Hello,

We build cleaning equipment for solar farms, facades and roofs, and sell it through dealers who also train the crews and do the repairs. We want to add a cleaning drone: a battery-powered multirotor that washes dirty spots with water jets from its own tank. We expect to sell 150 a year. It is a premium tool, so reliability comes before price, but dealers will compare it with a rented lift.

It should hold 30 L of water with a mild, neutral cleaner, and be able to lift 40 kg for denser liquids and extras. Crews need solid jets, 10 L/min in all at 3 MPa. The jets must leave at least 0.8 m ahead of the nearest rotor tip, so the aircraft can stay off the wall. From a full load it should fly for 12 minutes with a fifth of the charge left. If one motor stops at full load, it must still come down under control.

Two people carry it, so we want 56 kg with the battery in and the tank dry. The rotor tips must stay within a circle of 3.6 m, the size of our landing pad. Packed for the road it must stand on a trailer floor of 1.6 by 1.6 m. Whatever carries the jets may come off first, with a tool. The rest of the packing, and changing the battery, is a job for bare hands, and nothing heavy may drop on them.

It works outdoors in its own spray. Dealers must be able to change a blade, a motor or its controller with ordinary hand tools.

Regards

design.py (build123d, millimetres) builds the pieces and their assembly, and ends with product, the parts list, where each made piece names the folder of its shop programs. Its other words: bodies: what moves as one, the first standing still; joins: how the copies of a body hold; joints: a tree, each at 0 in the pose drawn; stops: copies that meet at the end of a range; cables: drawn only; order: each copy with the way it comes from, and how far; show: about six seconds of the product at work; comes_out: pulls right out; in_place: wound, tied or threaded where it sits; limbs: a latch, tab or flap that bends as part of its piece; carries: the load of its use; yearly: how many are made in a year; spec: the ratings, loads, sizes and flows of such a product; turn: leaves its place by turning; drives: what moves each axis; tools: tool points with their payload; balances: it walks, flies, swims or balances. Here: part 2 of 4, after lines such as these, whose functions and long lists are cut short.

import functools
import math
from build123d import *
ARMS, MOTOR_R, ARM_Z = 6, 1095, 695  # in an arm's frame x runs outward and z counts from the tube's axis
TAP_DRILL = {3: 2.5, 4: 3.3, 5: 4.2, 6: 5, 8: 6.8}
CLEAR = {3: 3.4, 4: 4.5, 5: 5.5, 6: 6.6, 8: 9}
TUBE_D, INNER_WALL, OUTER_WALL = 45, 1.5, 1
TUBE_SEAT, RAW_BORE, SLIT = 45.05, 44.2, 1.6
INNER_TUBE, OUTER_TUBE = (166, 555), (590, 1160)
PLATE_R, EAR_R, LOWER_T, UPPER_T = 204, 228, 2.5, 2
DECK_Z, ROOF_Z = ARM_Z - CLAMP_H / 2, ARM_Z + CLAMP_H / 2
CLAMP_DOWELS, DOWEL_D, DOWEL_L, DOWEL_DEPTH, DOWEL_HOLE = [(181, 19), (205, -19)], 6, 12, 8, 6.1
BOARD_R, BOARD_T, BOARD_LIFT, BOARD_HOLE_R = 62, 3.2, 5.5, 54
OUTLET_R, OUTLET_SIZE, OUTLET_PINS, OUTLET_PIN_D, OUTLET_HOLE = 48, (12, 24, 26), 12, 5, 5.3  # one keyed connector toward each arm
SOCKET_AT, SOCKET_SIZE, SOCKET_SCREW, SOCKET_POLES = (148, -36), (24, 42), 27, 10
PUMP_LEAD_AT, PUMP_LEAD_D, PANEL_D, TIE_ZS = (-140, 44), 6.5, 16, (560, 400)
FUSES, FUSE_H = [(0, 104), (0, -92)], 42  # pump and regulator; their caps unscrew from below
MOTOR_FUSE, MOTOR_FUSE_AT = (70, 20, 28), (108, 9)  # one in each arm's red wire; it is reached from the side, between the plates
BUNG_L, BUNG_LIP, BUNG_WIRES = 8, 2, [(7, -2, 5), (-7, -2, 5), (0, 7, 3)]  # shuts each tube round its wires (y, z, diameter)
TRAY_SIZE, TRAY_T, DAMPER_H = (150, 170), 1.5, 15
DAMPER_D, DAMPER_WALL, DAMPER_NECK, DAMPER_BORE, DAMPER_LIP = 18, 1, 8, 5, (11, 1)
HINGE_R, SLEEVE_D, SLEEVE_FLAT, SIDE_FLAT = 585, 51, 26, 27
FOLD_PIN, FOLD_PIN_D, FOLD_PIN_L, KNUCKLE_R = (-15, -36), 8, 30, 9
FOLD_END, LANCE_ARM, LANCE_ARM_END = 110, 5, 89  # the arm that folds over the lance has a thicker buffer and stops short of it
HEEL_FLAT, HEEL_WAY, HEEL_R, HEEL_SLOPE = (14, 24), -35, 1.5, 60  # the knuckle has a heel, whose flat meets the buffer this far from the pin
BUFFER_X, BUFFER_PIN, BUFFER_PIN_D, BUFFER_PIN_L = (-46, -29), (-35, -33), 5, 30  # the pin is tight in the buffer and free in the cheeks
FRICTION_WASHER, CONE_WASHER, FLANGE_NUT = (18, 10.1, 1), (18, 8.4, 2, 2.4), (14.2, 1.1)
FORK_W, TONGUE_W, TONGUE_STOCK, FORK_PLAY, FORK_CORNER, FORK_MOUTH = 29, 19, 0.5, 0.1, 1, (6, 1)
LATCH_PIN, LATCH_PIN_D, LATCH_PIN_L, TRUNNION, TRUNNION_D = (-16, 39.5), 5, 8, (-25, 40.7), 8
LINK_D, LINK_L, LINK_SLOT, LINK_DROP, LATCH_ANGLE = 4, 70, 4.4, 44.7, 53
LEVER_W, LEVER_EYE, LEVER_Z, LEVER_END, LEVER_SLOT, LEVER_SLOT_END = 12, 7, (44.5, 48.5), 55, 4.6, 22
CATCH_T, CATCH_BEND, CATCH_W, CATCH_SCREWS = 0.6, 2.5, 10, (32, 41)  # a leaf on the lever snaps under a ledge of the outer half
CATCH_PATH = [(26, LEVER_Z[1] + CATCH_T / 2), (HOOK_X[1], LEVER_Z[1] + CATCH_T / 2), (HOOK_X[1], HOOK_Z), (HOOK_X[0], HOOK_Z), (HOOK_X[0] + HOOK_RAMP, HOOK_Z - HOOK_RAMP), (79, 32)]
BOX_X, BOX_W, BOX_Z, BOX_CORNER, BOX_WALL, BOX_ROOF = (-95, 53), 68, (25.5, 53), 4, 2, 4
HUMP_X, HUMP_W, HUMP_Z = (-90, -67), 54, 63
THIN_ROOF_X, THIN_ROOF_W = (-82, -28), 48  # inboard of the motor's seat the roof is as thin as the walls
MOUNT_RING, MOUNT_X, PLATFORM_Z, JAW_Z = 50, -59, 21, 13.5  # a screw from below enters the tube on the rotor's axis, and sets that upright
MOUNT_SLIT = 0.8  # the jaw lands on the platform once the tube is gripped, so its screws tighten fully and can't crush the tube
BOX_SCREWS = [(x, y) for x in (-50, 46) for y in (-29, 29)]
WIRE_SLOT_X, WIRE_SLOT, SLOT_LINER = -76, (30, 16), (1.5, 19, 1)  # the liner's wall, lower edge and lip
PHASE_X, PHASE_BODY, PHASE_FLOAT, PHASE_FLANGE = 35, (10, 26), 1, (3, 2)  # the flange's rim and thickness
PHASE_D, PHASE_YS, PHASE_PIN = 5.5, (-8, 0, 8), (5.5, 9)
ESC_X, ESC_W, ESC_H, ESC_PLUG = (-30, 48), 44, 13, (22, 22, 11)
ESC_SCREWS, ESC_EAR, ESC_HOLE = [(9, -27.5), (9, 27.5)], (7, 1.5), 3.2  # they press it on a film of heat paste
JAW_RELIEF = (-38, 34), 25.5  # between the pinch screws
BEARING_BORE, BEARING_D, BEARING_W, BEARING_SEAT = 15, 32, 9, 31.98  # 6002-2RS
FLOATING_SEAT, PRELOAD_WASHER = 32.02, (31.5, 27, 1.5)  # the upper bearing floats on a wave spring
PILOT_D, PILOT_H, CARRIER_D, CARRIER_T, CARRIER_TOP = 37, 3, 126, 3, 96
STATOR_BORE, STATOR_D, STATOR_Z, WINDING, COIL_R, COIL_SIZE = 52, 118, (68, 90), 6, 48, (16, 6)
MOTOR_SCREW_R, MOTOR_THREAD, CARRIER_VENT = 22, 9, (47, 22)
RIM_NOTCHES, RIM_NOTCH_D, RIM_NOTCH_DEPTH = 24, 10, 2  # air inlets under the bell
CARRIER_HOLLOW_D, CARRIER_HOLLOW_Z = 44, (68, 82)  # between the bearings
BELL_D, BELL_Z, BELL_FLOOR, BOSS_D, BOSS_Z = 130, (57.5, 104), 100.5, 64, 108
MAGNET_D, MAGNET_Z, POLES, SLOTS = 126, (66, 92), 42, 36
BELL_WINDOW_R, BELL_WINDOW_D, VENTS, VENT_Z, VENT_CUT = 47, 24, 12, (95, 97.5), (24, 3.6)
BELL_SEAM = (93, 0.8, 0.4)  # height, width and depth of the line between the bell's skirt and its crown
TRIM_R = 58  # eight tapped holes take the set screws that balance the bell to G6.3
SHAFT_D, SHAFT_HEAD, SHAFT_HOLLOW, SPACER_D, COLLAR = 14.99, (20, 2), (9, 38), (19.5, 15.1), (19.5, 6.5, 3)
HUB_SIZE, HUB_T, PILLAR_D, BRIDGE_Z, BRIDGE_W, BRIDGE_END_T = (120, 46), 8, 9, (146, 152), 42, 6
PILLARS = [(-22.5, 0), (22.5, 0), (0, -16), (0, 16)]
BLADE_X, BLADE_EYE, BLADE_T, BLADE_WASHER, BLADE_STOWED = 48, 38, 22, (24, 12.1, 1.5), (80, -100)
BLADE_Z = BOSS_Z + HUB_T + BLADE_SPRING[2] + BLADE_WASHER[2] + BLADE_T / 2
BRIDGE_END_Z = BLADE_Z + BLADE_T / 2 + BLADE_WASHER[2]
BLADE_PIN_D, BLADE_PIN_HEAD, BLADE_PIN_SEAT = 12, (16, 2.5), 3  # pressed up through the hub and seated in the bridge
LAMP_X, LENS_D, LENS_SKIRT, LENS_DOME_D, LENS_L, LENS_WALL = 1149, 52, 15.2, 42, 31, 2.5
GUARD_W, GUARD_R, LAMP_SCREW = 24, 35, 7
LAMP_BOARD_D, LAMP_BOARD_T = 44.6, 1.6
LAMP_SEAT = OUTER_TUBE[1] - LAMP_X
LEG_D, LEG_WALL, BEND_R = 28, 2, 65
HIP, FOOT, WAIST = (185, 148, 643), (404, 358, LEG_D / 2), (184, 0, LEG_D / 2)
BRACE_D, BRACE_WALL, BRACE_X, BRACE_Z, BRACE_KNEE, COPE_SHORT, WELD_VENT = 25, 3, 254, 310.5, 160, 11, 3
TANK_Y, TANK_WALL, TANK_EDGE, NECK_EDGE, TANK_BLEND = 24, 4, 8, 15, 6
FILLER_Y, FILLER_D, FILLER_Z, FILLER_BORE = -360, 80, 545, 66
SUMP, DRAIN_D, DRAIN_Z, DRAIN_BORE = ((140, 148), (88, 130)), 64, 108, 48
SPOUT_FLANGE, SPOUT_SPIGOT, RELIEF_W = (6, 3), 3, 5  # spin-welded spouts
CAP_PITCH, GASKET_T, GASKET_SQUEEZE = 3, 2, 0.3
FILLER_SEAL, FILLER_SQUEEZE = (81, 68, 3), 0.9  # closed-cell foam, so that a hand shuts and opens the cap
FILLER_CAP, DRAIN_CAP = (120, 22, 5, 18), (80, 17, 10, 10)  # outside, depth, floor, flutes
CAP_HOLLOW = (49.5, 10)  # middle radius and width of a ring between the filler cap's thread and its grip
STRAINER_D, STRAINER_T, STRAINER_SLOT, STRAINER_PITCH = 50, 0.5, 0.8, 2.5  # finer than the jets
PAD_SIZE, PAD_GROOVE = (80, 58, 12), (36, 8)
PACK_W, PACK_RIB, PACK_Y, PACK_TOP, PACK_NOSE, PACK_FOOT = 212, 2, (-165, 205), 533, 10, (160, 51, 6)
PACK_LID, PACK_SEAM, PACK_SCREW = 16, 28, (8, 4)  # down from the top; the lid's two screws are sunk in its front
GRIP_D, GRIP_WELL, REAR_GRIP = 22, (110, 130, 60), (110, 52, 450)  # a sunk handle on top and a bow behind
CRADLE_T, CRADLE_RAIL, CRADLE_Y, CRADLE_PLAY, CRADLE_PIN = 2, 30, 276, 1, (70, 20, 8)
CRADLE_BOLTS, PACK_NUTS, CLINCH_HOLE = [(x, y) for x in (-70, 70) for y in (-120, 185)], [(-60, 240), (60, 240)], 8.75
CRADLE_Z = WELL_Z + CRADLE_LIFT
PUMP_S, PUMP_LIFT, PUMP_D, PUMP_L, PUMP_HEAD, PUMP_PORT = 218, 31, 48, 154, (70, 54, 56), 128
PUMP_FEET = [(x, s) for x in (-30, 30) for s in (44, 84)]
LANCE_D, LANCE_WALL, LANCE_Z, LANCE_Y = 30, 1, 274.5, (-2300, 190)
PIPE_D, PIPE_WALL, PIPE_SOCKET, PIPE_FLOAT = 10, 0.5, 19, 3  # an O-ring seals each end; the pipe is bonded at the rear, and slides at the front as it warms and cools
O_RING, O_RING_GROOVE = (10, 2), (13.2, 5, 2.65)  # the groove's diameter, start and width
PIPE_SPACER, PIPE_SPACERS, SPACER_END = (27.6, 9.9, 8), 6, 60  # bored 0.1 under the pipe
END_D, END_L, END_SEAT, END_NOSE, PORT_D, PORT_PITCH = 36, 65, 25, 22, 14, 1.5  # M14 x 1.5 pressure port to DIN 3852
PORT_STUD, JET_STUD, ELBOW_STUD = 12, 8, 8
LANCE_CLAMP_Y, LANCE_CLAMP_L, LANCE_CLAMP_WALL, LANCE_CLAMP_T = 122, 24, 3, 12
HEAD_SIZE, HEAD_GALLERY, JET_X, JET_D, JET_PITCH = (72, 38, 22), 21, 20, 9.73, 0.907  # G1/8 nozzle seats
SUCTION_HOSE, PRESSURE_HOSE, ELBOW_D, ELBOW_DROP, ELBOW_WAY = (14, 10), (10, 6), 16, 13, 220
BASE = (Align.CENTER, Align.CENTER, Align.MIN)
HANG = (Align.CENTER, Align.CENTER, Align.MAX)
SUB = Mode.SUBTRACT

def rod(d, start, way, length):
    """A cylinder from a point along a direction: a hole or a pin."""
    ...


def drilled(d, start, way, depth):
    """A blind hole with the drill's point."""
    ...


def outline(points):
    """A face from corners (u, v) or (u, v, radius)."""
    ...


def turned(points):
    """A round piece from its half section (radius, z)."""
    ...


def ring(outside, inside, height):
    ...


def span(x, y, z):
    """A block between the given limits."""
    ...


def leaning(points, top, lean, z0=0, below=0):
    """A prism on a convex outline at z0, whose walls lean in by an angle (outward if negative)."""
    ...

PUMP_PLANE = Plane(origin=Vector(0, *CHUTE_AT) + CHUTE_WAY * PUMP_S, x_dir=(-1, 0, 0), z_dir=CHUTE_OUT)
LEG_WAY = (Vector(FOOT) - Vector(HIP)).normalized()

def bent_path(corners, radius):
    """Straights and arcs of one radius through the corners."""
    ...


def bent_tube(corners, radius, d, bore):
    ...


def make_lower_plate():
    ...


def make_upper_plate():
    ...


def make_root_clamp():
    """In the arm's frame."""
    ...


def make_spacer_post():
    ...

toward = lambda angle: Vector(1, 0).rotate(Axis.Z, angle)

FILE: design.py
def buffer_side(end):
    """It lies between the cheeks with its back on the sleeve; its face is where the heel's flat stands at the end of the fold."""
    (back, front), face = BUFFER_X, [tuple(Vector(FOLD_PIN) + toward(HEEL_WAY - end) * reach)[:2] for reach in HEEL_FLAT]
    return outline([(front, -SLEEVE_FLAT), (back, -SLEEVE_FLAT), (back, BUFFER_PIN[1], 5), (*face[1], 1), face[0]])


def fold_buffer(end):
    side = buffer_side(end)
    with BuildPart() as buffer:
        with BuildSketch(Plane.XZ):
            add(side)
            with Locations(BUFFER_PIN):
                Circle(BUFFER_PIN_D / 2 - 0.05, mode=SUB)
        extrude(amount=TONGUE_W / 2, both=True)
    return buffer.part


def make_fold_buffer():
    return fold_buffer(FOLD_END)


def make_thick_fold_buffer():
    return fold_buffer(LANCE_ARM_END)


def latch_side():
    """A foot stops the lever shut, and the eye round the trunnion stops it open."""
    (px, pz), (tx, tz), e, (under, top), foot = LATCH_PIN, TRUNNION, LEVER_EYE, LEVER_Z, SLEEVE_FLAT + 0.05
    return outline([(tx - e, top, e - 0.1), (tx - e, tz - e, e - 0.1), (px + 4, tz - e, 3.5), (px + 10, foot), (px + 14, foot), (px + 20, 37, 6), (28, under, 6), (LEVER_END, under), (LEVER_END, top, 2)])


def make_latch_lever():
    side = latch_side()
    with BuildPart() as lever:
        with BuildSketch(Plane.XZ):
            add(side)
            for place, d in ((LATCH_PIN, LATCH_PIN_D + 0.1), (TRUNNION, TRUNNION_D)):
                with Locations(place):
                    Circle(d / 2, mode=SUB)
        extrude(amount=LEVER_W / 2, both=True)
        with BuildSketch():
            SlotCenterPoint((TRUNNION[0], 0), (LEVER_SLOT_END, 0), LEVER_SLOT)
        extrude(amount=LEVER_Z[1], mode=SUB)
        add([rod(3, (x, 0, LEVER_Z[0]), (0, 0, 1), 5) for x in CATCH_SCREWS], mode=SUB)
    return lever.part


TRUNNION_R = TRUNNION_D / 2 - 0.025


def make_latch_trunnion():
    """Turns in the lever; the link is screwed through it."""
    with BuildPart() as trunnion:
        Cylinder(TRUNNION_R, LEVER_W)
        chamfer(trunnion.edges().filter_by(GeomType.CIRCLE), 0.4)
        Cylinder(LINK_D / 2, 2 * TRUNNION_D, rotation=(0, 90, 0), mode=SUB)
    return trunnion.part


def strip(corners, t, radius):
    """The edge view of a bent strip, from the corners of its middle line and the radius inside its bends."""
    points = [Vector(p) for p in corners]
    ways = [(b - a).normalized() for a, b in zip(points, points[1:])]

    def side(s):
        row = []
        for p, u, v in zip(points, [ways[0], *ways], [*ways, ways[-1]]):
            q, turn = p + (u + v).rotate(Axis.Z, 90) * (s * t / 2 / (1 + u.dot(v))), u.cross(v).Z * s
            row.append((q.X, q.Y, radius + t * (turn < 0)) if abs(turn) > 1e-6 else (q.X, q.Y))
        return row

    return outline([*side(1), *side(-1)[::-1]])


def make_latch_catch():
    side = strip(CATCH_PATH, CATCH_T, CATCH_BEND)
    with BuildPart() as catch:
        with BuildSketch(Plane.XZ):
            add(side)
        extrude(amount=CATCH_W / 2, both=True)
        add([rod(CLEAR[3], (x, 0, LEVER_Z[1]), (0, 0, 1), CATCH_T) for x in CATCH_SCREWS], mode=SUB)
    return catch.part


# ================================================================ drives (x from the rotor axis, z from the tube's axis)
MOTOR_SCREWS = [tuple(Vector(MOTOR_SCREW_R, 0).rotate(Axis.Z, 45 + 90 * k))[:2] for k in range(4)]
BOX_MID, BOX_L = sum(BOX_X) / 2, BOX_X[1] - BOX_X[0]


def mount_section(bore):
    with BuildSketch() as section:
        Circle(MOUNT_RING / 2)
        with Locations((0, (PLATFORM_Z + BOX_Z[0]) / 2)):
            Rectangle(BOX_W, BOX_Z[0] - PLATFORM_Z)
        with Locations((BOX_W / 4, (JAW_Z + PLATFORM_Z) / 2)):
            Rectangle(BOX_W / 2, PLATFORM_Z - JAW_Z)
        fillet([v for v in section.vertices() if abs(v.X) < BOX_W / 2 - 1], 1)
        with Locations((0, -SIDE_FLAT / 2)):
            Rectangle(10, SIDE_FLAT)
        Circle(bore / 2, mode=SUB)
    return section.sketch


def box_plan():
    with BuildSketch() as plan:
        with Locations((BOX_MID, 0)):
            RectangleRounded(BOX_L, BOX_W, BOX_CORNER)
    return plan.sketch


def wire_slot():
    with BuildSketch() as slot:
        with Locations((WIRE_SLOT_X, 0)):
            SlotOverall(*WIRE_SLOT)
    return slot.sketch


def phase_slot(more=PHASE_FLOAT):
    """The plug's outline, larger all round."""
    with BuildSketch() as slot:
        with Locations((PHASE_X, 0)):
            SlotOverall(PHASE_BODY[1] + 2 * more, PHASE_BODY[0] + 2 * more, rotation=90)
    return slot.sketch


def jaw_relief():
    (a, b), y = JAW_RELIEF
    return outline([(a, BOX_W), (a, y, 7.5), (b, y, 7.5), (b, BOX_W)])


def make_motor_mount():
    """A slit sleeve with the floor of the controller box; two of the box's screws draw the slit shut."""
    section, plan, slot, relief = mount_section(TUBE_SEAT), box_plan(), wire_slot(), jaw_relief()
    with BuildPart() as mount:
        with BuildSketch(Plane.YZ.offset(BOX_X[0])):
            add(section)
        extrude(amount=BOX_L)
        extrude(plan, amount=MOUNT_RING, both=True, mode=Mode.INTERSECT)
        add(span((BOX_X[0], MOUNT_X), (-BOX_W, BOX_W), (-BOX_W, PLATFORM_Z)), mode=SUB)
        add(span(BOX_X, (0, BOX_W), (PLATFORM_Z - MOUNT_SLIT, PLATFORM_Z)), mode=SUB)
        extrude(slot, amount=MOUNT_RING, mode=SUB)
        extrude(relief, amount=PLATFORM_Z, mode=SUB)
        add([rod(d, (*p, 0), (0, 0, 1), 30) for d, places in ((CLEAR[4], BOX_SCREWS), (3, ESC_SCREWS)) for p in places], mode=SUB)
        add(rod(4, (0, 0, 0), (0, 0, -1), MOUNT_RING), mode=SUB)
    return mount.part


def box_room():
    """The walls thicken round the four screws."""
    (x0, x1), w, boss = (BOX_X[0] + BOX_WALL, BOX_X[1] - BOX_WALL), BOX_W / 2 - BOX_WALL, BOX_SCREWS[1][1] - 4.5
    a, b = BOX_SCREWS[0][0], BOX_SCREWS[-1][0]
    side = [(x0, w, 5.5), (a - 12, w, 5.5), (a - 4, boss, 3), (a + 4, boss, 3), (a + 12, w, 5.5), (b - 12, w, 5.5), (b - 4, boss, 3), (x1, boss, 5.5)]
    return outline([*side, *((x, -y, r) for x, y, r in side[::-1])])


def hump_plan(inset):
    with BuildSketch() as plan:
        with Locations((sum(HUMP_X) / 2, 0)):
            RectangleRounded(HUMP_X[1] - HUMP_X[0] - 2 * inset, HUMP_W - 2 * inset, 8 - inset)
    return plan.sketch


def thin_roof():
    with BuildSketch() as plan:
        with Locations((sum(THIN_ROOF_X) / 2, 0)):
            RectangleRounded(THIN_ROOF_X[1] - THIN_ROOF_X[0], THIN_ROOF_W, 6)
    return plan.sketch


def make_controller_box():
    plan, room, hump, loft_room = box_plan(), box_room(), hump_plan(0), hump_plan(BOX_WALL)
    slot, recess, pocket = phase_slot(), phase_slot(PHASE_FLANGE[0] + PHASE_FLOAT), thin_roof()
    with BuildPart() as box:
        extrude(Pos(0, 0, BOX_Z[0]) * plan, amount=BOX_Z[1] - BOX_Z[0])
        extrude(Pos(0, 0, BOX_Z[1]) * hump, amount=HUMP_Z - BOX_Z[1])
        chamfer(box.edges().group_by(Axis.Z)[-1], 1.5)
        extrude(Pos(0, 0, BOX_Z[0]) * room, amount=BOX_Z[1] - BOX_Z[0] - BOX_ROOF, mode=SUB)
        extrude(Pos(0, 0, BOX_Z[0]) * loft_room, amount=HUMP_Z - BOX_Z[0] - BOX_WALL, mode=SUB)
        extrude(pocket, amount=BOX_Z[1] - BOX_WALL, mode=SUB)
        extrude(slot, amount=HUMP_Z, mode=SUB)
        extrude(Pos(0, 0, BOX_Z[1]) * recess, amount=-PHASE_FLANGE[1], mode=SUB)
        add([rod(d, (*p, BOX_Z[0]), (0, 0, 1), 30) for d, p in ((PILOT_D + 0.1, (0, 0)), *((CLEAR[4], p) for p in MOTOR_SCREWS))], mode=SUB)
        add([hole for p in BOX_SCREWS for hole in (rod(4, (*p, BOX_Z[0]), (0, 0, 1), 14), drilled(TAP_DRILL[4], (*p, BOX_Z[0]), (0, 0, 1), 17))], mode=SUB)
    return box.part


BEARING_Z = (BOX_Z[1] - PILOT_H, CARRIER_TOP - BEARING_W)
CARRIER_VENTS = [tuple(Vector(CARRIER_VENT[0], 0).rotate(Axis.Z, a))[:2] for a in range(45, 360, 45)]
RIM_NOTCH_AT = [tuple(toward(360 / RIM_NOTCHES * (k + 0.5)) * (CARRIER_D / 2 + RIM_NOTCH_D / 2 - RIM_NOTCH_DEPTH))[:2] for k in range(RIM_NOTCHES)]
CARRIER_OUTSIDE = [(PILOT_D / 2 - 0.5, BEARING_Z[0]), (PILOT_D / 2, BEARING_Z[0] + 0.5), (PILOT_D / 2, BOX_Z[1]), (CARRIER_D / 2 - 2, BOX_Z[1]), (CARRIER_D / 2, BOX_Z[1] + 2), (CARRIER_D / 2, BOX_Z[1] + CARRIER_T),
                   (STATOR_BORE / 2 + 2, BOX_Z[1] + CARRIER_T), (STATOR_BORE / 2 + 2, STATOR_Z[0]), (STATOR_BORE / 2 - 0.02, STATOR_Z[0]), (STATOR_BORE / 2 - 0.02, STATOR_Z[1]), (20, CARRIER_TOP)]
PRELOAD_Z = BEARING_Z[1] - PRELOAD_WASHER[2]
CARRIER_INSIDE = [(FLOATING_SEAT / 2 + 0.5, CARRIER_TOP), (FLOATING_SEAT / 2, CARRIER_TOP - 0.5), (FLOATING_SEAT / 2, PRELOAD_Z), (BEARING_SEAT / 2 - 2, PRELOAD_Z),
                  (BEARING_SEAT / 2 - 2, BEARING_Z[0] + BEARING_W), (BEARING_SEAT / 2, BEARING_Z[0] + BEARING_W), (BEARING_SEAT / 2, BEARING_Z[0] + 0.5), (BEARING_SEAT / 2 + 0.5, BEARING_Z[0])]


def make_stator_carrier():
    blank, slot = turned(CARRIER_OUTSIDE + CARRIER_INSIDE), phase_slot()
    with BuildPart() as carrier:
        add(blank)
        with Locations((0, 0, CARRIER_HOLLOW_Z[0])):
            Cylinder(CARRIER_HOLLOW_D / 2, CARRIER_HOLLOW_Z[1] - CARRIER_HOLLOW_Z[0], align=BASE, mode=SUB)
        extrude(slot, amount=STATOR_Z[0], mode=SUB)
        add([rod(d, (*p, BOX_Z[1]), (0, 0, 1), CARRIER_T) for d, places in ((CARRIER_VENT[1], CARRIER_VENTS), (RIM_NOTCH_D, RIM_NOTCH_AT)) for p in places], mode=SUB)
        add([hole for p in MOTOR_SCREWS for hole in (rod(4, (*p, BOX_Z[1]), (0, 0, 1), MOTOR_THREAD), drilled(TAP_DRILL[4], (*p, BOX_Z[1]), (0, 0, 1), MOTOR_THREAD + 3))], mode=SUB)
    return carrier.part


BELL_OUTSIDE = [(BELL_D / 2 - 0.5, BELL_Z[0]), (BELL_D / 2, BELL_Z[0] + 0.5), (BELL_D / 2, BELL_Z[1] - 2), (BELL_D / 2 - 2, BELL_Z[1]), (BOSS_D / 2 + 2, BELL_Z[1]), (BOSS_D / 2, BOSS_Z)]
BELL_INSIDE = [(BEARING_BORE / 2 + 0.48, BOSS_Z), (BEARING_BORE / 2 - 0.02, BOSS_Z - 0.5), (BEARING_BORE / 2 - 0.02, BELL_FLOOR), (MAGNET_D / 2 - 0.8, BELL_FLOOR), (MAGNET_D / 2 - 0.8, MAGNET_Z[1]), (MAGNET_D / 2 + 0.03, MAGNET_Z[1]),
               (MAGNET_D / 2 + 0.03, BELL_Z[0] + 0.5), (MAGNET_D / 2 + 0.53, BELL_Z[0])]
TRIM_HOLES = [tuple(toward(22.5 + 45 * k) * TRIM_R)[:2] for k in range(8)]


def make_motor_bell():
    blank, (z, wide, deep) = turned(BELL_OUTSIDE + BELL_INSIDE), BELL_SEAM
    seam = Pos(0, 0, z) * ring(BELL_D + 2, BELL_D - 2 * deep, wide)
    with BuildPart() as bell:
        add(blank)
        add(seam, mode=SUB)
        with Locations((0, 0, BELL_FLOOR)), PolarLocations(BELL_WINDOW_R, 8):
            Cylinder(BELL_WINDOW_D / 2, BOSS_Z - BELL_FLOOR, align=BASE, mode=SUB)
        with Locations((0, 0, VENT_Z[0])), PolarLocations(BELL_D / 2 + VENT_CUT[0] / 2 - VENT_CUT[1], VENTS):
            Cylinder(VENT_CUT[0] / 2, VENT_Z[1] - VENT_Z[0], align=BASE, mode=SUB)
        add([rod(4, (*p, BELL_FLOOR), (0, 0, 1), 10) for p in PILLARS + TRIM_HOLES], mode=SUB)
    return bell.part


SHAFT_END = BEARING_Z[0] + 0.4  # short of the bearing's face, so that the collar clamps the inner rings
SHAFT_OUTSIDE = [(SHAFT_D / 2 - 0.5, SHAFT_END), (SHAFT_D / 2, SHAFT_END + 0.5), (SHAFT_D / 2, BOSS_Z), (SHAFT_HEAD[0] / 2, BOSS_Z), (SHAFT_HEAD[0] / 2, BOSS_Z + SHAFT_HEAD[1] - 0.5), (SHAFT_HEAD[0] / 2 - 0.5, BOSS_Z + SHAFT_HEAD[1])]
SHAFT_THREAD = 13


def make_motor_shaft():
    blank = turned([(0, SHAFT_END), *SHAFT_OUTSIDE, (0, BOSS_Z + SHAFT_HEAD[1])])
    with BuildPart() as shaft:
        add(blank)
        add([rod(6, (0, 0, SHAFT_END), (0, 0, 1), SHAFT_THREAD), drilled(TAP_DRILL[6], (0, 0, SHAFT_END), (0, 0, 1), SHAFT_THREAD + 4)], mode=SUB)
        add(drilled(SHAFT_HOLLOW[0], (0, 0, BOSS_Z + SHAFT_HEAD[1]), (0, 0, -1), SHAFT_HOLLOW[1]), mode=SUB)
    return shaft.part


BELL_SPACER, BEARING_SPACER = BELL_FLOOR - CARRIER_TOP, BEARING_Z[1] - BEARING_Z[0] - BEARING_W


def make_bell_spacer():
    return ring(*SPACER_D, BELL_SPACER)


def make_bearing_spacer():
    """Between the inner rings, so that the shaft screw clamps both without loading the balls."""
    return ring(*SPACER_D, BEARING_SPACER)


def make_shaft_collar():
    return ring(*COLLAR)


def make_stator():
    """Bought, wound and varnished."""
    with BuildPart() as stator:
        with BuildSketch(Plane.XY.offset(STATOR_Z[0])):
            Circle(STATOR_D / 2)
            Circle(STATOR_BORE / 2, mode=SUB)
            with PolarLocations(STATOR_D / 2, SLOTS, start_angle=5):
                Rectangle(4, 2.4, mode=SUB)
        extrude(amount=STATOR_Z[1] - STATOR_Z[0])
        with Locations((0, 0, sum(STATOR_Z) / 2)), PolarLocations(COIL_R, SLOTS):
            Box(*COIL_SIZE, STATOR_Z[1] - STATOR_Z[0] + 2 * WINDING)
    return stator.part


def make_magnet_ring():
    """Bought with its magnets bonded."""
    with BuildPart() as yoke:
        with BuildSketch(Plane.XY.offset(MAGNET_Z[0])):
            Circle(MAGNET_D / 2)
            Circle(MAGNET_D / 2 - 1.5, mode=SUB)
            with PolarLocations(STATOR_D / 2 + 1.8, POLES):
                Rectangle(2.6, 7)
        extrude(amount=MAGNET_Z[1] - MAGNET_Z[0])
    return yoke.part


def make_speed_controller():
    """Potted board on a heat spreader with two ears: three phase sockets on top, and at the inboard end a keyed socket with the arm's plug pushed in."""
    (l, w, h), top = ESC_PLUG, BOX_Z[0] + ESC_H
    with BuildPart() as esc:
        add(span(ESC_X, (-ESC_W / 2, ESC_W / 2), (BOX_Z[0], top)))
        fillet(esc.edges().filter_by(Axis.Z), 4)
        with BuildSketch(Plane.XY.offset(BOX_Z[0])):
            SlotCenterPoint((ESC_SCREWS[0][0], 0), ESC_SCREWS[0], ESC_EAR[0])
            with Locations(*ESC_SCREWS):
                Circle(ESC_HOLE / 2, mode=SUB)
        extrude(amount=ESC_EAR[1])
        add([rod(10, (ESC_X[0] + 1, y, BOX_Z[0] + 7), (-1, 0, 0), 14) for y in (-17, 17)])
        add([span((ESC_X[0] - reach, ESC_X[0]), (less - w / 2, w / 2 - less), (top - h + less / 2, top - less / 2)) for reach, less in ((8, 0), (l, 1))])
        with Locations(*((PHASE_X, y, top) for y in PHASE_YS)):
            CounterSinkHole(PHASE_PIN[0] / 2 + 0.05, PHASE_PIN[0] / 2 + 0.9, PHASE_PIN[1] + 1)
    return esc.part


# ================================================================ propeller hubs
def hub_plan(width, shoulder, radius):
    """A bar that narrows from its shoulders to both ends."""
    quarter = [(HUB_SIZE[0] / 2, 12, 8), (shoulder, width / 2, radius)]
    return outline([(i * x, j * y, r) for i, j in ((1, 1), (-1, 1), (-1, -1), (1, -1)) for x, y, r in quarter[::i * j]])


HUB_PLAN, BRIDGE_PLAN = (HUB_SIZE[1], 16, 30), (BRIDGE_W, 44, 8)
BLADE_PINS, BLADE_PIN_TOP = [(-BLADE_X, 0), (BLADE_X, 0)], BRIDGE_END_Z + BLADE_PIN_SEAT


def make_propeller_hub():
    plan = hub_plan(*HUB_PLAN)
    with BuildPart() as hub:
        extrude(Pos(0, 0, BOSS_Z) * plan, amount=HUB_T)
        add([rod(PILLAR_D, (*p, BOSS_Z), (0, 0, 1), BRIDGE_Z[0] - BOSS_Z) for p in PILLARS])
        add([rod(d, (*p, BOSS_Z), (0, 0, 1), 40) for d, places in ((CLEAR[4], PILLARS), (BLADE_PIN_D, BLADE_PINS), (SHAFT_HEAD[0] + 0.1, [(0, 0)])) for p in places], mode=SUB)
    return hub.part


def blade_pin_side():
    """From the tapped end to the head: 0.06 under size in bridge and bush, 0.03 over in the hub."""
    free, tight, (head, high), deck = BLADE_PIN_D / 2 - 0.03, BLADE_PIN_D / 2 + 0.015, BLADE_PIN_HEAD, BOSS_Z + HUB_T
    return [(free - 0.5, BLADE_PIN_TOP), (free, BLADE_PIN_TOP - 0.5), (free, deck), (tight, deck - 0.5), (tight, BOSS_Z), (head / 2, BOSS_Z), (head / 2, BOSS_Z - high)]


BLADE_PIN_THREAD = 12


def make_blade_pin():
    """Takes the blade's pull in double shear; the bolt draws the bridge down on its end, metal on metal."""
    side, core, end = blade_pin_side(), TAP_DRILL[6] / 2, BLADE_PIN_TOP - BLADE_PIN_THREAD
    return turned([*side, (core, side[-1][1]), (core, end), (3, end), (3, BLADE_PIN_TOP)])


def bridge_side():
    low, high, end = BRIDGE_END_Z, BRIDGE_END_Z + BRIDGE_END_T, HUB_SIZE[0] / 2
    half = [(end, low), (end, high), (37.5, high, 5.5), (33, BRIDGE_Z[1], 4)]
    under = [(29.5, BRIDGE_Z[0], 5.5), (35, low, 2)]
    return outline([*half, *((-p[0], *p[1:]) for p in half[::-1]), *((-p[0], *p[1:]) for p in under[::-1]), *under])


def make_propeller_bridge():
    plan, side = hub_plan(*BRIDGE_PLAN), bridge_side()
    with BuildPart() as bridge:
        with BuildSketch(Plane.XZ):
            add(side)
        extrude(amount=HUB_SIZE[1], both=True)
        extrude(plan, amount=BRIDGE_Z[1] + 1, mode=Mode.INTERSECT)
        add([rod(d, (*p, BLADE_Z), (0, 0, 1), 40) for d, places in ((CLEAR[4], PILLARS), (CLEAR[6], BLADE_PINS), (16, [(0, 0)])) for p in places], mode=SUB)
        add([rod(BLADE_PIN_D, (*p, BRIDGE_END_Z), (0, 0, 1), BLADE_PIN_SEAT) for p in BLADE_PINS], mode=SUB)
    return bridge.part


# ================================================================ lamps (z along the tube, x down)
def lens_room():
    seat, dome_r = LAMP_SEAT + LAMP_BOARD_T, LENS_DOME_D / 2 - LENS_WALL
    return turned([(0, 0), (TUBE_D / 2 + 0.25, 0), (TUBE_D / 2 + 0.05, seat), (dome_r, seat), (dome_r - 1, LENS_L - LENS_WALL, 8), (0, LENS_L - LENS_WALL)])


def lens_body():
    cup = turned([(0, 0), (LENS_D / 2, 0), (LENS_D / 2 - 0.4, LENS_SKIRT, 1.5), (LENS_DOME_D / 2, LENS_SKIRT, 0.8), (LENS_DOME_D / 2 - 1, LENS_L, 10.5), (0, LENS_L)])
    with BuildPart() as body:
        add(cup)
        # a guard round the screw: a wall and two cheeks
        add(leaning([(23, -GUARD_W / 2), (GUARD_R, -GUARD_W / 2), (GUARD_R, GUARD_W / 2), (23, GUARD_W / 2)], LENS_WALL, 1.5))
        for s in (-1, 1):
            add(leaning([(20.5, s * GUARD_W / 2), (GUARD_R, s * GUARD_W / 2), (GUARD_R, s * (GUARD_W / 2 - LENS_WALL)), (20.5, s * (GUARD_W / 2 - LENS_WALL))], LENS_SKIRT - 2, 1.5))
    return body.part


def make_lamp_lens():
    body, room = lens_body(), lens_room()
    with BuildPart() as lens:
        add(body)
        add(room, mode=SUB)
        add(rod(3.2, (0, 0, LAMP_SCREW), (1, 0, 0), LENS_D), mode=SUB)
    return lens.part


def make_lamp_board():
    with BuildPart() as board:
        Cylinder(LAMP_BOARD_D / 2, LAMP_BOARD_T, align=BASE)
    return board.part


# ================================================================ caps, battery cradle
FLUTE_D, FLUTE_DEPTH, VENT_HOLE = 12, 2.5, 4


def cap_section(size, thread):
    """The floor's inside is z = 0; the mouth looks down."""
    d, deep, floor, _ = size
    r, t = d / 2, thread / 2
    return [(0, floor), (r - 4, floor), (r, floor - 4), (r, 1 - deep), (r - 1, -deep), (t + 1, -deep), (t, 1 - deep), (t, -RELIEF_W), (t + 0.5, -RELIEF_W), (t + 0.5, 0), (0, 0)]

def screw_cap(size, thread):
    blank = turned(cap_section(size, thread))
    with BuildPart() as cap:
        add(blank)
        with PolarLocations(size[0] / 2 + FLUTE_D / 2 - FLUTE_DEPTH, size[3]):
            Cylinder(FLUTE_D / 2, 80, mode=SUB)
    return cap.part


def make_filler_cap():
    blank = screw_cap(FILLER_CAP, FILLER_D)
    with BuildPart() as cap:
        add(blank)
        Cylinder(VENT_HOLE / 2, 20, mode=SUB)
        with BuildSketch():
            Circle(CAP_HOLLOW[0] + CAP_HOLLOW[1] / 2)
            Circle(CAP_HOLLOW[0] - CAP_HOLLOW[1] / 2, mode=SUB)
        extrude(amount=-FILLER_CAP[1], mode=SUB)
    return cap.part


def make_drain_cap():
    blank = screw_cap(DRAIN_CAP, DRAIN_D)
    with BuildPart() as cap:
        add(blank)
        Cylinder(ELBOW_D / 2, 40, mode=SUB)  # M16 x 1.5 for the elbow
        Cylinder(STRAINER_D / 2 + 0.2, STRAINER_T, align=BASE, mode=SUB)
        Cylinder(STRAINER_D / 2 - 4, 2, align=BASE, mode=SUB)
    return cap.part


def make_filler_gasket():
    return ring(*FILLER_SEAL)


def make_drain_gasket():
    return ring(DRAIN_D + 1, DRAIN_BORE - 2, GASKET_T)


def make_strainer():
    with BuildPart() as strainer:
        with BuildSketch():
            Circle(STRAINER_D / 2)
            for row in range(-7, 8):
                y = row * STRAINER_PITCH
                reach = math.sqrt((STRAINER_D / 2 - 5) ** 2 - y ** 2)
                with Locations(((reach + 1) / 2, y), (-(reach + 1) / 2, y)):
                    SlotOverall(reach - 1, STRAINER_SLOT, mode=SUB)
        extrude(amount=STRAINER_T)
    return strainer.part


CRADLE_W, CRADLE_BEND = PACK_W + CRADLE_PLAY + 2 * CRADLE_T, 2.5
CRADLE_WINDOWS, CRADLE_WINDOW = [(x, y) for x in (-47, 47) for y in (-58, 32, 122)], 78
CRADLE_REAR_WINDOW = 218, (84, 84)
CRADLE_FRONT = PACK_Y[0] - 1


def make_battery_cradle():
    """An open floor with a rail on each side and a front stop; z = 0 is its underside."""
    t, r, w = CRADLE_T, CRADLE_BEND, CRADLE_W / 2
    rails = outline([(-w, CRADLE_RAIL), (-w, 0, r + t), (w, 0, r + t), (w, CRADLE_RAIL), (w - t, CRADLE_RAIL), (w - t, t, r), (t - w, t, r), (t - w, CRADLE_RAIL)])
    y = CRADLE_FRONT
    stop = outline([(y + 8, 0), (y + 8, t), (y, t, r), (y, CRADLE_RAIL), (y - t, CRADLE_RAIL), (y - t, 0, r + t)])
    with BuildPart() as cradle:
        with BuildSketch(Plane.XZ.offset(-CRADLE_Y)):
            add(rails)
        extrude(amount=CRADLE_Y - y - 8)
        with BuildSketch(Plane.YZ):
            add(stop)
        extrude(amount=w - 12, both=True)
        with BuildSketch():
            with Locations(*CRADLE_WINDOWS):
                RectangleRounded(CRADLE_WINDOW, CRADLE_WINDOW, 15)
            with Locations((0, CRADLE_REAR_WINDOW[0])):
                RectangleRounded(*CRADLE_REAR_WINDOW[1], 15)
            for d, places in ((10, CRADLE_BOLTS), (CLINCH_HOLE, PACK_NUTS)):
                with Locations(*places):
                    Circle(d / 2)
        extrude(amount=t, mode=SUB)
        add([rod(CRADLE_PIN[2] + 0.6, (s * CRADLE_PIN[0], y, CRADLE_PIN[1]), (0, -1, 0), t) for s in (-1, 1)], mode=SUB)
    return cradle.part


def make_battery():
    """Bought pack: a bevelled nose with two pointed pins, a foot for two hand screws, two handles, and a cover over its protection board."""
    z, w, rib, (front, back) = CRADLE_Z + CRADLE_T, PACK_W / 2, PACK_W / 2 + PACK_RIB, PACK_Y
    (x, high, d), (bow_w, reach, bow_z), middle = CRADLE_PIN, REAR_GRIP, sum(PACK_Y) / 2
    pin = turned([(0, 0), (d / 2, 0), (d / 2, 6), (1, 14), (0, 14)])
    bow = bent_path([Vector(s * bow_w / 2, y, bow_z) for s, y in ((-1, back), (-1, back + reach), (1, back + reach), (1, back))], 20)
    with BuildPart() as pack:
        add(span((-w, w), PACK_Y, (z, PACK_TOP - 2)))
        chamfer([e for e in pack.edges().group_by(Axis.Y)[0] if e.center().Z < PACK_TOP - 3], PACK_NOSE)
        chamfer(pack.edges().filter_by(Axis.Y).group_by(Axis.Z)[0], 2.5)
        for y in ((back - 34, back - 24), (back - 18, back + 1)):
            add(span((-rib, rib), y, (z + CRADLE_RAIL + 2, PACK_TOP + 1)))
        add(span((-rib, rib), (front, back - 34), (PACK_TOP - PACK_LID, PACK_TOP)))
        add([span(side, (front, back - 34), (PACK_TOP - PACK_SEAM - 2, PACK_TOP - PACK_SEAM)) for side in ((-w, 1 - w), (w - 1, w))], mode=SUB)
        add([rod(PACK_SCREW[0], (s * (w - PACK_SCREW[0]), front, PACK_TOP - PACK_LID / 2), (0, 1, 0), PACK_SCREW[1]) for s in (-1, 1)], mode=SUB)
        add(span((-PACK_FOOT[0] / 2, PACK_FOOT[0] / 2), (back, back + PACK_FOOT[1]), (z, z + PACK_FOOT[2])))
        with Locations(*(Pos(s * x, front, CRADLE_Z + high) * Rot(90, 0, 0) for s in (-1, 1))):
            add(pin)
        # channels for the heads of the cradle's screws
        add([span((p[0] - 9, p[0] + 9), (front, back - 8), (z, z + 5.5)) for p in CRADLE_BOLTS[::2]], mode=SUB)
        add([rod(CLEAR[6], (*p, z), (0, 0, 1), PACK_FOOT[2]) for p in PACK_NUTS], mode=SUB)
        with BuildSketch(Plane.XY.offset(PACK_TOP)):
            with Locations((0, middle)):
                RectangleRounded(*GRIP_WELL[:2], 15)
        extrude(amount=-GRIP_WELL[2], mode=SUB)
        add(rod(GRIP_D, (0, middle - GRIP_WELL[1] / 2, PACK_TOP - GRIP_D / 2 - 1), (0, 1, 0), GRIP_WELL[1]))
        with BuildSketch(Plane(origin=(-bow_w / 2, back, bow_z), z_dir=(0, 1, 0))):
            Circle(GRIP_D / 2 - 2)
        sweep(path=bow)
    return pack.part


def make_hand_screw():
    """A star knob on a stem, captive in the pack's foot; a spring lifts it clear once it is unscrewed."""
    blank = turned([(0, -12), (2.4, -12), (3, -11.4), (3, 0), (7, 0), (7, 22), (16, 24), (16, 34, 2), (0, 34)])
    with BuildPart() as knob:
        add(blank)
        with PolarLocations(19, 6):
            Cylinder(6, 40, align=BASE, mode=SUB)
    return knob.part


# ================================================================ lance
TWIN_BOLT_Z = (BRACE_Z - BRACE_D / 2 + LANCE_Z + LANCE_D / 2) / 2 - LANCE_Z


def lance_clamp_section():
    """Half of a twin clamp on brace and lance; the origin is on the lance's axis."""
    with BuildSketch() as section:
        for z, d in ((0, LANCE_D), (BRACE_Z - LANCE_Z, BRACE_D)):
            with Locations((0, z)):
                Circle(d / 2 + LANCE_CLAMP_WALL)
        with Locations((0, TWIN_BOLT_Z)):
            Rectangle(2 * LANCE_CLAMP_T, 24)
        fillet(section.vertices().filter_by_position(Axis.Y, 5, 35), 3.2)
        for z, d in ((0, LANCE_D), (BRACE_Z - LANCE_Z, BRACE_D)):
            with Locations((0, z)):
                Circle(d / 2, mode=SUB)
        Rectangle(2, 200, mode=SUB)
        split(bisect_by=Plane.YZ)
    return section.sketch


def lance_clamp(hole):
    section = lance_clamp_section()
    with BuildPart() as half:
        with BuildSketch(Plane.XZ):
            add(section)
        extrude(amount=LANCE_CLAMP_L / 2, both=True)
        add(rod(hole, (0, 0, TWIN_BOLT_Z), (1, 0, 0), 20), mode=SUB)
    return half.part


def make_lance_clamp():
    return lance_clamp(5)


def make_lance_clamp_cap():
    return lance_clamp(CLEAR[5])


LANCE_L = LANCE_Y[1] - LANCE_Y[0]
PIPE_L = LANCE_L + 2 * PIPE_SOCKET - PIPE_FLOAT
PIPE_BEVEL = 0.3


def make_lance_tube():
    return ring(LANCE_D, LANCE_D - 2 * LANCE_WALL, LANCE_L)


def make_lance_pipe():
    r, bore, b = PIPE_D / 2, PIPE_D / 2 - PIPE_WALL, PIPE_BEVEL
    return turned([(bore, 0), (r - b, 0), (r, b), (r, PIPE_L - b), (r - b, PIPE_L), (bore, PIPE_L)])


def pipe_spacer_side():
    d, bore, l = PIPE_SPACER
    return [(bore / 2, l), (d / 2 - 2, l), (d / 2, l - 3), (d / 2, 0), (bore / 2, 0)]


def make_pipe_spacer():
    """Pressed on the pipe; it keeps it in the middle of the tube, and leads its end into the seal."""
    return turned(pipe_spacer_side())


END_OUTSIDE = [(END_D / 2 - 0.5, 0), (END_D / 2, 0.5), (END_D / 2, END_SEAT + 8), (END_NOSE / 2, END_L - 8), (END_NOSE / 2, END_L - 0.5), (END_NOSE / 2 - 0.5, END_L)]
END_SEATS = [(PIPE_D / 2 + 0.05, END_SEAT + PIPE_SOCKET), (PIPE_D / 2 + 0.05, END_SEAT + 3.5), (PIPE_D / 2 + 2.05, END_SEAT), (LANCE_D / 2 + 0.05, END_SEAT), (LANCE_D / 2 + 0.05, 0.5), (LANCE_D / 2 + 0.55, 0)]
PORT_DEPTH, WATERWAY = PORT_STUD + 2.5, 8


def make_lance_end():
    """Bonded over the tube, with an O-ring round the pipe; its nose is tapped M14 x 1.5."""
    blank = turned([*END_OUTSIDE, (WATERWAY / 2, END_L), (WATERWAY / 2, END_SEAT + PIPE_SOCKET), *END_SEATS])
    with BuildPart() as end:
        add(blank)
        add([rod(PORT_D, (0, 0, END_L), (0, 0, -1), PORT_DEPTH), drilled(PORT_D - PORT_PITCH, (0, 0, END_L), (0, 0, -1), PORT_DEPTH + 4)], mode=SUB)
        add(rod(O_RING_GROOVE[0], (0, 0, END_SEAT + O_RING_GROOVE[1]), (0, 0, 1), O_RING_GROOVE[2]), mode=SUB)
    return end.part


JET_DRILL, JET_THREAD, GALLERY_L = 8.8, JET_STUD + 1.5, HEAD_SIZE[0] / 2 + JET_X + 5


def make_nozzle_head():
    """Inlet at y = 0, jets toward -y, and a plugged gallery between them."""
    w, l, h = HEAD_SIZE
    with BuildPart() as head:
        add(span((-w / 2, w / 2), (-l, 0), (-h / 2, h / 2)))
        fillet(head.edges().filter_by(Axis.Z), 4)
        add([rod(PORT_D, (0, 0, 0), (0, -1, 0), PORT_DEPTH), drilled(PORT_D - PORT_PITCH, (0, 0, 0), (0, -1, 0), HEAD_GALLERY)], mode=SUB)
        add([rod(JET_D, (w / 2, -HEAD_GALLERY, 0), (-1, 0, 0), JET_THREAD), drilled(JET_DRILL, (w / 2, -HEAD_GALLERY, 0), (-1, 0, 0), GALLERY_L)], mode=SUB)
        add([hole for x in (-JET_X, JET_X) for hole in (rod(JET_D, (x, -l, 0), (0, 1, 0), JET_THREAD), drilled(JET_DRILL, (x, -l, 0), (0, 1, 0), l - HEAD_GALLERY - 2))], mode=SUB)
    return head.part


# ================================================================ bought parts
KEY = {3: 2.5, 4: 3, 5: 4, 6: 5, 8: 6}
CAP_HEAD = {3: 5.5, 4: 7, 5: 8.5, 6: 10}
BUTTON_HEAD = {3: (5.7, 1.65, 2), 4: (7.6, 2.2, 2.5), 5: (9.5, 2.75, 3), 6: (10.5, 3.3, 4), 8: (14, 4.4, 5)}


def screw(d, length, head, key):
    blank = turned([(0, -length), (d / 2 - 0.1 * d, -length), (d / 2, 0.1 * d - length), (d / 2, 0), *head, (0, head[-1][1])])
    with BuildPart() as piece:
        add(blank)
        with BuildSketch(Plane.XY.offset(head[-1][1])):
            RegularPolygon(key / 2, 6, major_radius=False)
        extrude(amount=-0.55 * head[-1][1], mode=SUB)
    return piece.part


def cap_screw(d, length):
    r = CAP_HEAD[d] / 2
    return screw(d, length, [(r, 0), (r, 0.9 * d), (r - 0.1 * d, d)], KEY[d])


def button_screw(d, length):
    across, high, key = BUTTON_HEAD[d]
    return screw(d, length, [(across / 2, 0), (across / 2, 0.15 * high), (0.44 * across, 0.42 * high), (0.62 * key, high)], key)


def hexagon(flats, z, height):
    with BuildPart() as nut:
        with BuildSketch(Plane.XY.offset(z)):
            RegularPolygon(flats / 2, 6, major_radius=False)
        extrude(amount=height)
    return nut.part


def fitting(flats, height, male, nose, bores):
    """A hexagon on z = 0 with a threaded stub (d, length) below and a nose above, bored (d, from, to)."""
    body = hexagon(flats, 0, height)
    with BuildPart() as piece:
        add([body, rod(male[0], (0, 0, 0), (0, 0, -1), male[1])])
        if nose:
            add(rod(nose[0], (0, 0, height), (0, 0, 1), nose[1]))
        if bores:
            add([rod(d, (0, 0, a), (0, 0, 1), b - a) for d, a, b in bores], mode=SUB)
    return piece.part


FOLD_PIN_THREAD = 11


def make_hinge_pin():
    """Shoulder screw ISO 7379; z = 0 is under its head."""
    blank = screw(6, FOLD_PIN_L + FOLD_PIN_THREAD, [(6.5, 0), (6.5, 5), (6, 5.5)], 4)
    with BuildPart() as pin:
        add(blank)
        Cylinder(FOLD_PIN_D / 2 - 0.015, FOLD_PIN_L, align=HANG)
    return pin.part


def nut(flats, d, height, collar=0):
    """With a collar, a lock nut with its nylon ring."""
    blank = hexagon(flats, 0, height)
    with BuildPart() as piece:
        add(blank)
        if collar:
            add(rod(0.94 * flats, (0, 0, height), (0, 0, 1), collar))
        Cylinder(d / 2, 40, mode=SUB)
    return piece.part


def make_hinge_nut():
    blank = nut(10, 6, 5.7, 3.4)
    with BuildPart() as flanged:
        add([blank, ring(FLANGE_NUT[0], 6, FLANGE_NUT[1])])
    return flanged.part


def make_cone_washer():
    """As fitted: its rim lies on z = 0."""
    outside, inside, t, high = CONE_WASHER
    return turned([(inside / 2, high - t), (outside / 2, 0), (outside / 2, t), (inside / 2, high)])


def dowel(d, length):
    r, end = d / 2, 0.1 * d
    return turned([(0, 0), (r - end, 0), (r, end), (r, length - end), (r - end, length), (0, length)])


def make_clamp_dowel():
    """Drawn as it sits between the sizes of its two holes, with its coils as one wall"""
    r, bore = (DOWEL_D + DOWEL_HOLE) / 4, DOWEL_D / 2 - 1.1
    return turned([(bore, 0), (r - 0.3, 0), (r, 1.5), (r, DOWEL_L - 1.5), (r - 0.3, DOWEL_L), (bore, DOWEL_L)])


def insert(thread, d, length):
    """Drawn at the root of its knurl"""
    return turned([(thread / 2, 0), (d / 2, 0), (d / 2, -length), (thread / 2, -length)])


def make_damper():
    """A thin ball with a neck at each end, whose lip is pulled through a hole; z = 0 is the top of the upper plate."""
    (lip, t), neck, bore, high = (DAMPER_LIP[0] / 2, DAMPER_LIP[1]), DAMPER_NECK / 2, DAMPER_BORE / 2, DAMPER_H
    end = lambda plate: [(lip, t), (lip, 0), (neck, 0), (neck, -plate), (lip, -plate), (neck, -plate - 2 * t), (bore, -plate - 2 * t), (bore, t), (lip - 1.3 * DAMPER_WALL, t)]
    lower, upper = end(UPPER_T), [(r, high - z) for r, z in end(TRAY_T)]
    with BuildPart() as ball:
        with BuildSketch(Plane.XZ):
            with BuildLine():
                Polyline(*lower)
                ThreePointArc(lower[-1], (DAMPER_D / 2 - DAMPER_WALL, high / 2), upper[-1])
                Polyline(*upper[::-1])
                ThreePointArc(upper[0], (DAMPER_D / 2, high / 2), lower[0])
            make_face()
        revolve(axis=Axis.Z)
    return ball.part


PANEL_THREAD, PUMP_PLUG_L = 12, 40


def make_pump_connector():
    """Its flange lies under the lower plate at z = 0, and its nut above; the pump's plug is shown screwed on."""
    r = PANEL_D / 2
    return turned([(0, PANEL_THREAD + 4), (r - 2, PANEL_THREAD + 4), (r - 2, PANEL_THREAD), (r, PANEL_THREAD), (r, 0), (11, 0), (11, -3), (r, -3), (r, -5), (11, -5, 1), (11, -17, 1), (r, -17), (r, -30), (5, -PUMP_PLUG_L), (0, -PUMP_PLUG_L)])


def make_fuse_holder():
    """Fitted like the pump's connector; the cap below holds the fuse."""
    r = PANEL_D / 2
    return turned([(0, FUSE_H), (r - 2, FUSE_H), (r - 2, PANEL_THREAD), (r, PANEL_THREAD), (r, 0), (10, 0), (10, -3), (r, -3), (r, -12, 1), (0, -12)])


def make_motor_fuse():
    """A sealed holder taped to the deck at z = 0; x runs outward along the arm, and the lid looks toward +y."""
    l, w, h = MOTOR_FUSE
    with BuildPart() as holder:
        add([span((-l / 2, l / 2), (-w / 2, w / 2 - 6), (0, h)), span((1 - l / 2, l / 2 - 1), (0, w / 2), (1, h - 1))])
    return holder.part


def make_arm_connector():
    """A keyed socket with its two pins through the board at z = 0; the arm's angled plug is shown pushed in, its wires toward +x."""
    l, w, h = OUTLET_SIZE
    with BuildPart() as connector:
        for z, height, less in ((0, h / 2, 0), (h / 2, h / 2, 1)):
            with BuildSketch(Plane.XY.offset(z)):
                RectangleRounded(l - less, w - less, 2)
            extrude(amount=height)
        with GridLocations(0, OUTLET_PINS, 1, 2):
            Cylinder(OUTLET_PIN_D / 2, BOARD_T + 2, align=HANG)
    return connector.part


def make_tube_bung():
    """In the arm's frame."""
    with BuildPart() as bung:
        add([rod(TUBE_D - 2 * INNER_WALL, (INNER_TUBE[0], 0, 0), (1, 0, 0), BUNG_L), rod(TUBE_D - 1, (INNER_TUBE[0], 0, 0), (-1, 0, 0), BUNG_LIP)])
        add([rod(d + 0.1, (INNER_TUBE[0] - BUNG_LIP, y, z), (1, 0, 0), BUNG_L + BUNG_LIP) for y, z, d in BUNG_WIRES], mode=SUB)
    return bung.part


def make_slot_liner():
    """Covers the edges of the wire slot in tube and mount."""
    slot, (wall, low, lip) = wire_slot(), SLOT_LINER
    with BuildPart() as liner:
        extrude(Pos(0, 0, low) * slot, amount=BOX_Z[0] - low)
        for z, more, height, mode in ((BOX_Z[0], lip, lip, Mode.ADD), (low, -wall, BOX_Z[0], SUB)):
            with BuildSketch(Plane.XY.offset(z)):
                add(slot)
                offset(amount=more)
            extrude(amount=height, mode=mode)
    return liner.part


def make_cable_tie():
    """Drawn tight round a leg and the pump's lead, which lies toward +x."""
    with BuildPart() as tie:
        with BuildSketch():
            for more, mode in ((1.2, Mode.ADD), (0, SUB)):
                r, lead = LEG_D / 2 + more, PUMP_LEAD_D / 2 + more + 0.2
                at = (LEG_D + PUMP_LEAD_D) / 2
                way = Vector(1, 0).rotate(Axis.Z, math.degrees(math.acos((r - lead) / at)))
                Circle(r, mode=mode)
                with Locations((at, 0)):
                    Circle(lead, mode=mode)
                Polygon((r * way.X, -r * way.Y), (at + lead * way.X, -lead * way.Y), (at + lead * way.X, lead * way.Y), (r * way.X, r * way.Y), align=None, mode=mode)
        extrude(amount=2.4, both=True)
    return tie.part


def make_phase_plug():
    """Soldered to the stator's silicone leads. Its flange slides in a recess of the box under the carrier, so the pins find their sockets and carry no side load."""
    (d, l), bottom = PHASE_PIN, BOX_Z[0] + ESC_H + 0.5
    body, flange = phase_slot(0), phase_slot(PHASE_FLANGE[0])
    with BuildPart() as plug:
        extrude(Pos(0, 0, bottom) * body, amount=BOX_Z[1] - bottom)
        extrude(Pos(0, 0, BOX_Z[1]) * flange, amount=-PHASE_FLANGE[1])
        add([rod(d, (PHASE_X, y, bottom), (0, 0, -1), l) for y in PHASE_YS])
        chamfer(plug.edges().group_by(Axis.Z)[0], 1)
    return plug.part


def module(length, width, height):
    """A cased electronic unit with a row of sockets at each end of its length."""
    with BuildPart() as case:
        Box(length, width, height, align=BASE)
        fillet(case.edges().filter_by(Axis.Z), 4)
        chamfer(case.edges().group_by(Axis.Z)[-1], 1)
        with Locations((0, 0, height / 2)), GridLocations(length, 12, 2, int(width // 12) - 1):
            Box(6, 9, 4.5, mode=SUB)
    return case.part


def make_battery_socket():
    """Its flange lies under the lower plate; the pack's plug is shown pushed in."""
    with BuildPart() as socket:
        with BuildSketch():
            SlotOverall(2 * SOCKET_SCREW + 12, SOCKET_SIZE[0] + 6, rotation=90)
            with GridLocations(0, 2 * SOCKET_SCREW, 1, 2):
                Circle(1.5, mode=SUB)
        extrude(amount=-6)
        for z, height, less in ((0, 14, 0), (-24, 18, 0), (-38, 14, 4)):
            with BuildSketch(Plane.XY.offset(z)):
                RectangleRounded(SOCKET_SIZE[0] - less, SOCKET_SIZE[1] - 2 * less, 4)
            extrude(amount=height)
    return socket.part


PUMP_BELL, PUMP_FOOT_T = 26, 4


def make_pump():
    """Motor body, foot and plunger head; y runs down the chute and z stands out from it."""
    w, l, h = PUMP_HEAD
    with BuildPart() as pump:
        add(span((-w / 2, w / 2), (PUMP_L - l, PUMP_L), (2, 2 + h)))
        fillet(pump.edges().filter_by(Axis.Y), 14)
        with Locations(*((0, PUMP_L - l + y, 2 + h / 2) for y in (10, l - 8))):
            Box(w + 2, 2, h + 2, mode=SUB)
        add(rod(PUMP_D + 2, (0, PUMP_BELL + 0.5, PUMP_LIFT), (0, 1, 0), PUMP_L - PUMP_BELL - 1))
        add([rod(10, (0, 4, PUMP_LIFT), (0, 1, 0), PUMP_BELL), span((-36, 36), (34, PUMP_L - l), (PAD_SIZE[2], PAD_SIZE[2] + PUMP_FOOT_T))])
        for s, (outside, inside) in ((1, SUCTION_HOSE), (-1, PRESSURE_HOSE)):
            add(rod(outside + 6, (0, PUMP_PORT, PUMP_LIFT), (s, 0, 0), w / 2 + 10))
            add([rod(d, (s * x, PUMP_PORT, PUMP_LIFT), (s, 0, 0), w / 2) for d, x in ((outside, w / 2 - 4), (inside, 15))], mode=SUB)
        add([rod(CLEAR[5], (*p, PAD_SIZE[2]), (0, 0, 1), PUMP_FOOT_T) for p in PUMP_FEET], mode=SUB)
    return pump.part


def make_pump_rotor():
    with BuildPart() as bell:
        Cylinder(PUMP_D / 2, PUMP_BELL, align=BASE)
        chamfer(bell.edges().group_by(Axis.Z)[0], 2)
        add(rod(10.1, (0, 0, 3.9), (0, 0, 1), PUMP_BELL), mode=SUB)
        with PolarLocations(15, 5):
            Cylinder(3.5, 6, align=BASE, mode=SUB)
    return bell.part


def make_elbow():
    outside, inside = SUCTION_HOSE
    flats = hexagon(19, 0, 4)
    with BuildPart() as elbow:
        add([flats, rod(ELBOW_D, (0, 0, -ELBOW_STUD), (0, 0, 1), ELBOW_STUD), span((-9, 9), (-9.2, 9.2), (4, ELBOW_DROP + 9.2)), rod(outside + 4, (0, 0, ELBOW_DROP), (1, 0, 0), 22)])
        add([rod(inside, (0, 0, -ELBOW_STUD), (0, 0, 1), ELBOW_STUD + ELBOW_DROP + 5), rod(inside - 1, (0, 0, ELBOW_DROP), (1, 0, 0), 22), rod(outside, (10, 0, ELBOW_DROP), (1, 0, 0), 12)], mode=SUB)
    return elbow.part


DRAIN_CAP_Z = DRAIN_Z - GASKET_T + GASKET_SQUEEZE
ELBOW_PLACE = Pos(0, TANK_Y, DRAIN_CAP_Z - DRAIN_CAP[2]) * Rot(0, 0, ELBOW_WAY) * Rot(180, 0, 0)
LANCE_REAR = LANCE_Y[1] - END_SEAT + END_L
LANCE_FRONT = LANCE_Y[0] + END_SEAT - END_L
at_pump = lambda x: PUMP_PLANE.from_local_coords((x, PUMP_PORT, PUMP_LIFT))
at_elbow = lambda x: (ELBOW_PLACE * Pos(x, 0, ELBOW_DROP)).position
PORT_X = PUMP_HEAD[0] / 2 - 4
SUCTION_PATH = [at_elbow(10), at_elbow(98), Vector(-104, -140, 138), at_pump(92), at_pump(PORT_X)]
PRESSURE_PATH = [at_pump(-PORT_X), at_pump(-96), Vector(172, -60, 176), Vector(214, 120, 190), Vector(BRACE_X - 4, 310, 222), Vector(BRACE_X, 300, LANCE_Z), Vector(BRACE_X, LANCE_REAR + 6, LANCE_Z)]


def make_suction_hose():
    return bent_tube(SUCTION_PATH, 36, *SUCTION_HOSE)


def make_pressure_hose():
    return bent_tube(PRESSURE_PATH, 25, *PRESSURE_HOSE)


# ================================================================ places
def facing(point, way, x_dir=None):
    """A place whose z points that way."""
    return Location(Plane(origin=point, z_dir=way, x_dir=x_dir))


UP, DOWN, OUT, IN, LEFT, RIGHT = (0, 0, 1), (0, 0, -1), (1, 0, 0), (-1, 0, 0), (0, 1, 0), (0, -1, 0)
ARM = [Pos(0, 0, ARM_Z) * Rot(0, 0, 360 / ARMS * k) for k in range(ARMS)]
HINGE = [arm * Pos(HINGE_R, 0) for arm in ARM]
DRIVE = [arm * Pos(MOTOR_R, 0) for arm in ARM]
ROTOR = [drive * Rot(0, 0, 90) for drive in DRIVE]  # the blades lie across their arms
BLADE = [[rotor * Rot(0, 0, turn) * Pos(BLADE_X, 0, BLADE_Z) for turn in (0, 180)] for rotor in ROTOR]
LAMP = [arm * facing((LAMP_X, 0, 0), OUT, DOWN) for arm in ARM]
GREEN_ARMS = (1, 2)  # the two rear lamps
SIDES = [Rot(0, 0, 0), Rot(0, 0, 180)]
on_pin = lambda y, way: facing((FOLD_PIN[0], y, FOLD_PIN[1]), way, OUT)
SPACER_YS = [LANCE_Y[0] + SPACER_END + (LANCE_L - 2 * SPACER_END) * i / (PIPE_SPACERS - 1) for i in range(PIPE_SPACERS)]
TRAY_Z = ROOF_Z + UPPER_T + DAMPER_H
BOARD_Z = DECK_Z + BOARD_LIFT
FILLER_CAP_Z = FILLER_Z + FILLER_SEAL[2] - FILLER_SQUEEZE
LANCE_CLAMPS = [Pos(BRACE_X, y, LANCE_Z) for y in (-LANCE_CLAMP_Y, LANCE_CLAMP_Y)]
on_lance = lambda y, way: facing((BRACE_X, y, LANCE_Z), way, OUT)
LANCE_ENDS = [on_lance(LANCE_Y[1] - END_SEAT, LEFT), on_lance(LANCE_Y[0] + END_SEAT, RIGHT)]
HEAD = Pos(BRACE_X, LANCE_FRONT - 6, LANCE_Z)
FLIGHT_CASE, RADIO_CASE, REGULATOR_CASE, RECEIVER = (46, 72, 18), (52, 38, 14), (70, 40, 16), (46, 14)
RADIO_Y, RECEIVER_Y, REGULATOR_Y = 60, 150, -140
REAR_LEG = Vector(-LEG_WAY.X, LEG_WAY.Y, LEG_WAY.Z)  # the pump's lead runs down the right rear leg
TIES = [facing(Vector(-HIP[0], *HIP[1:]) + REAR_LEG * ((z - HIP[2]) / REAR_LEG.Z), REAR_LEG, Vector(0, 0, -1).cross(REAR_LEG) * -1) for z in TIE_ZS]

if __name__ == "__main__":
    lower_plate, upper_plate, root_clamp, spacer_post = make_lower_plate(), make_upper_plate(), make_root_clamp(), make_spacer_post()
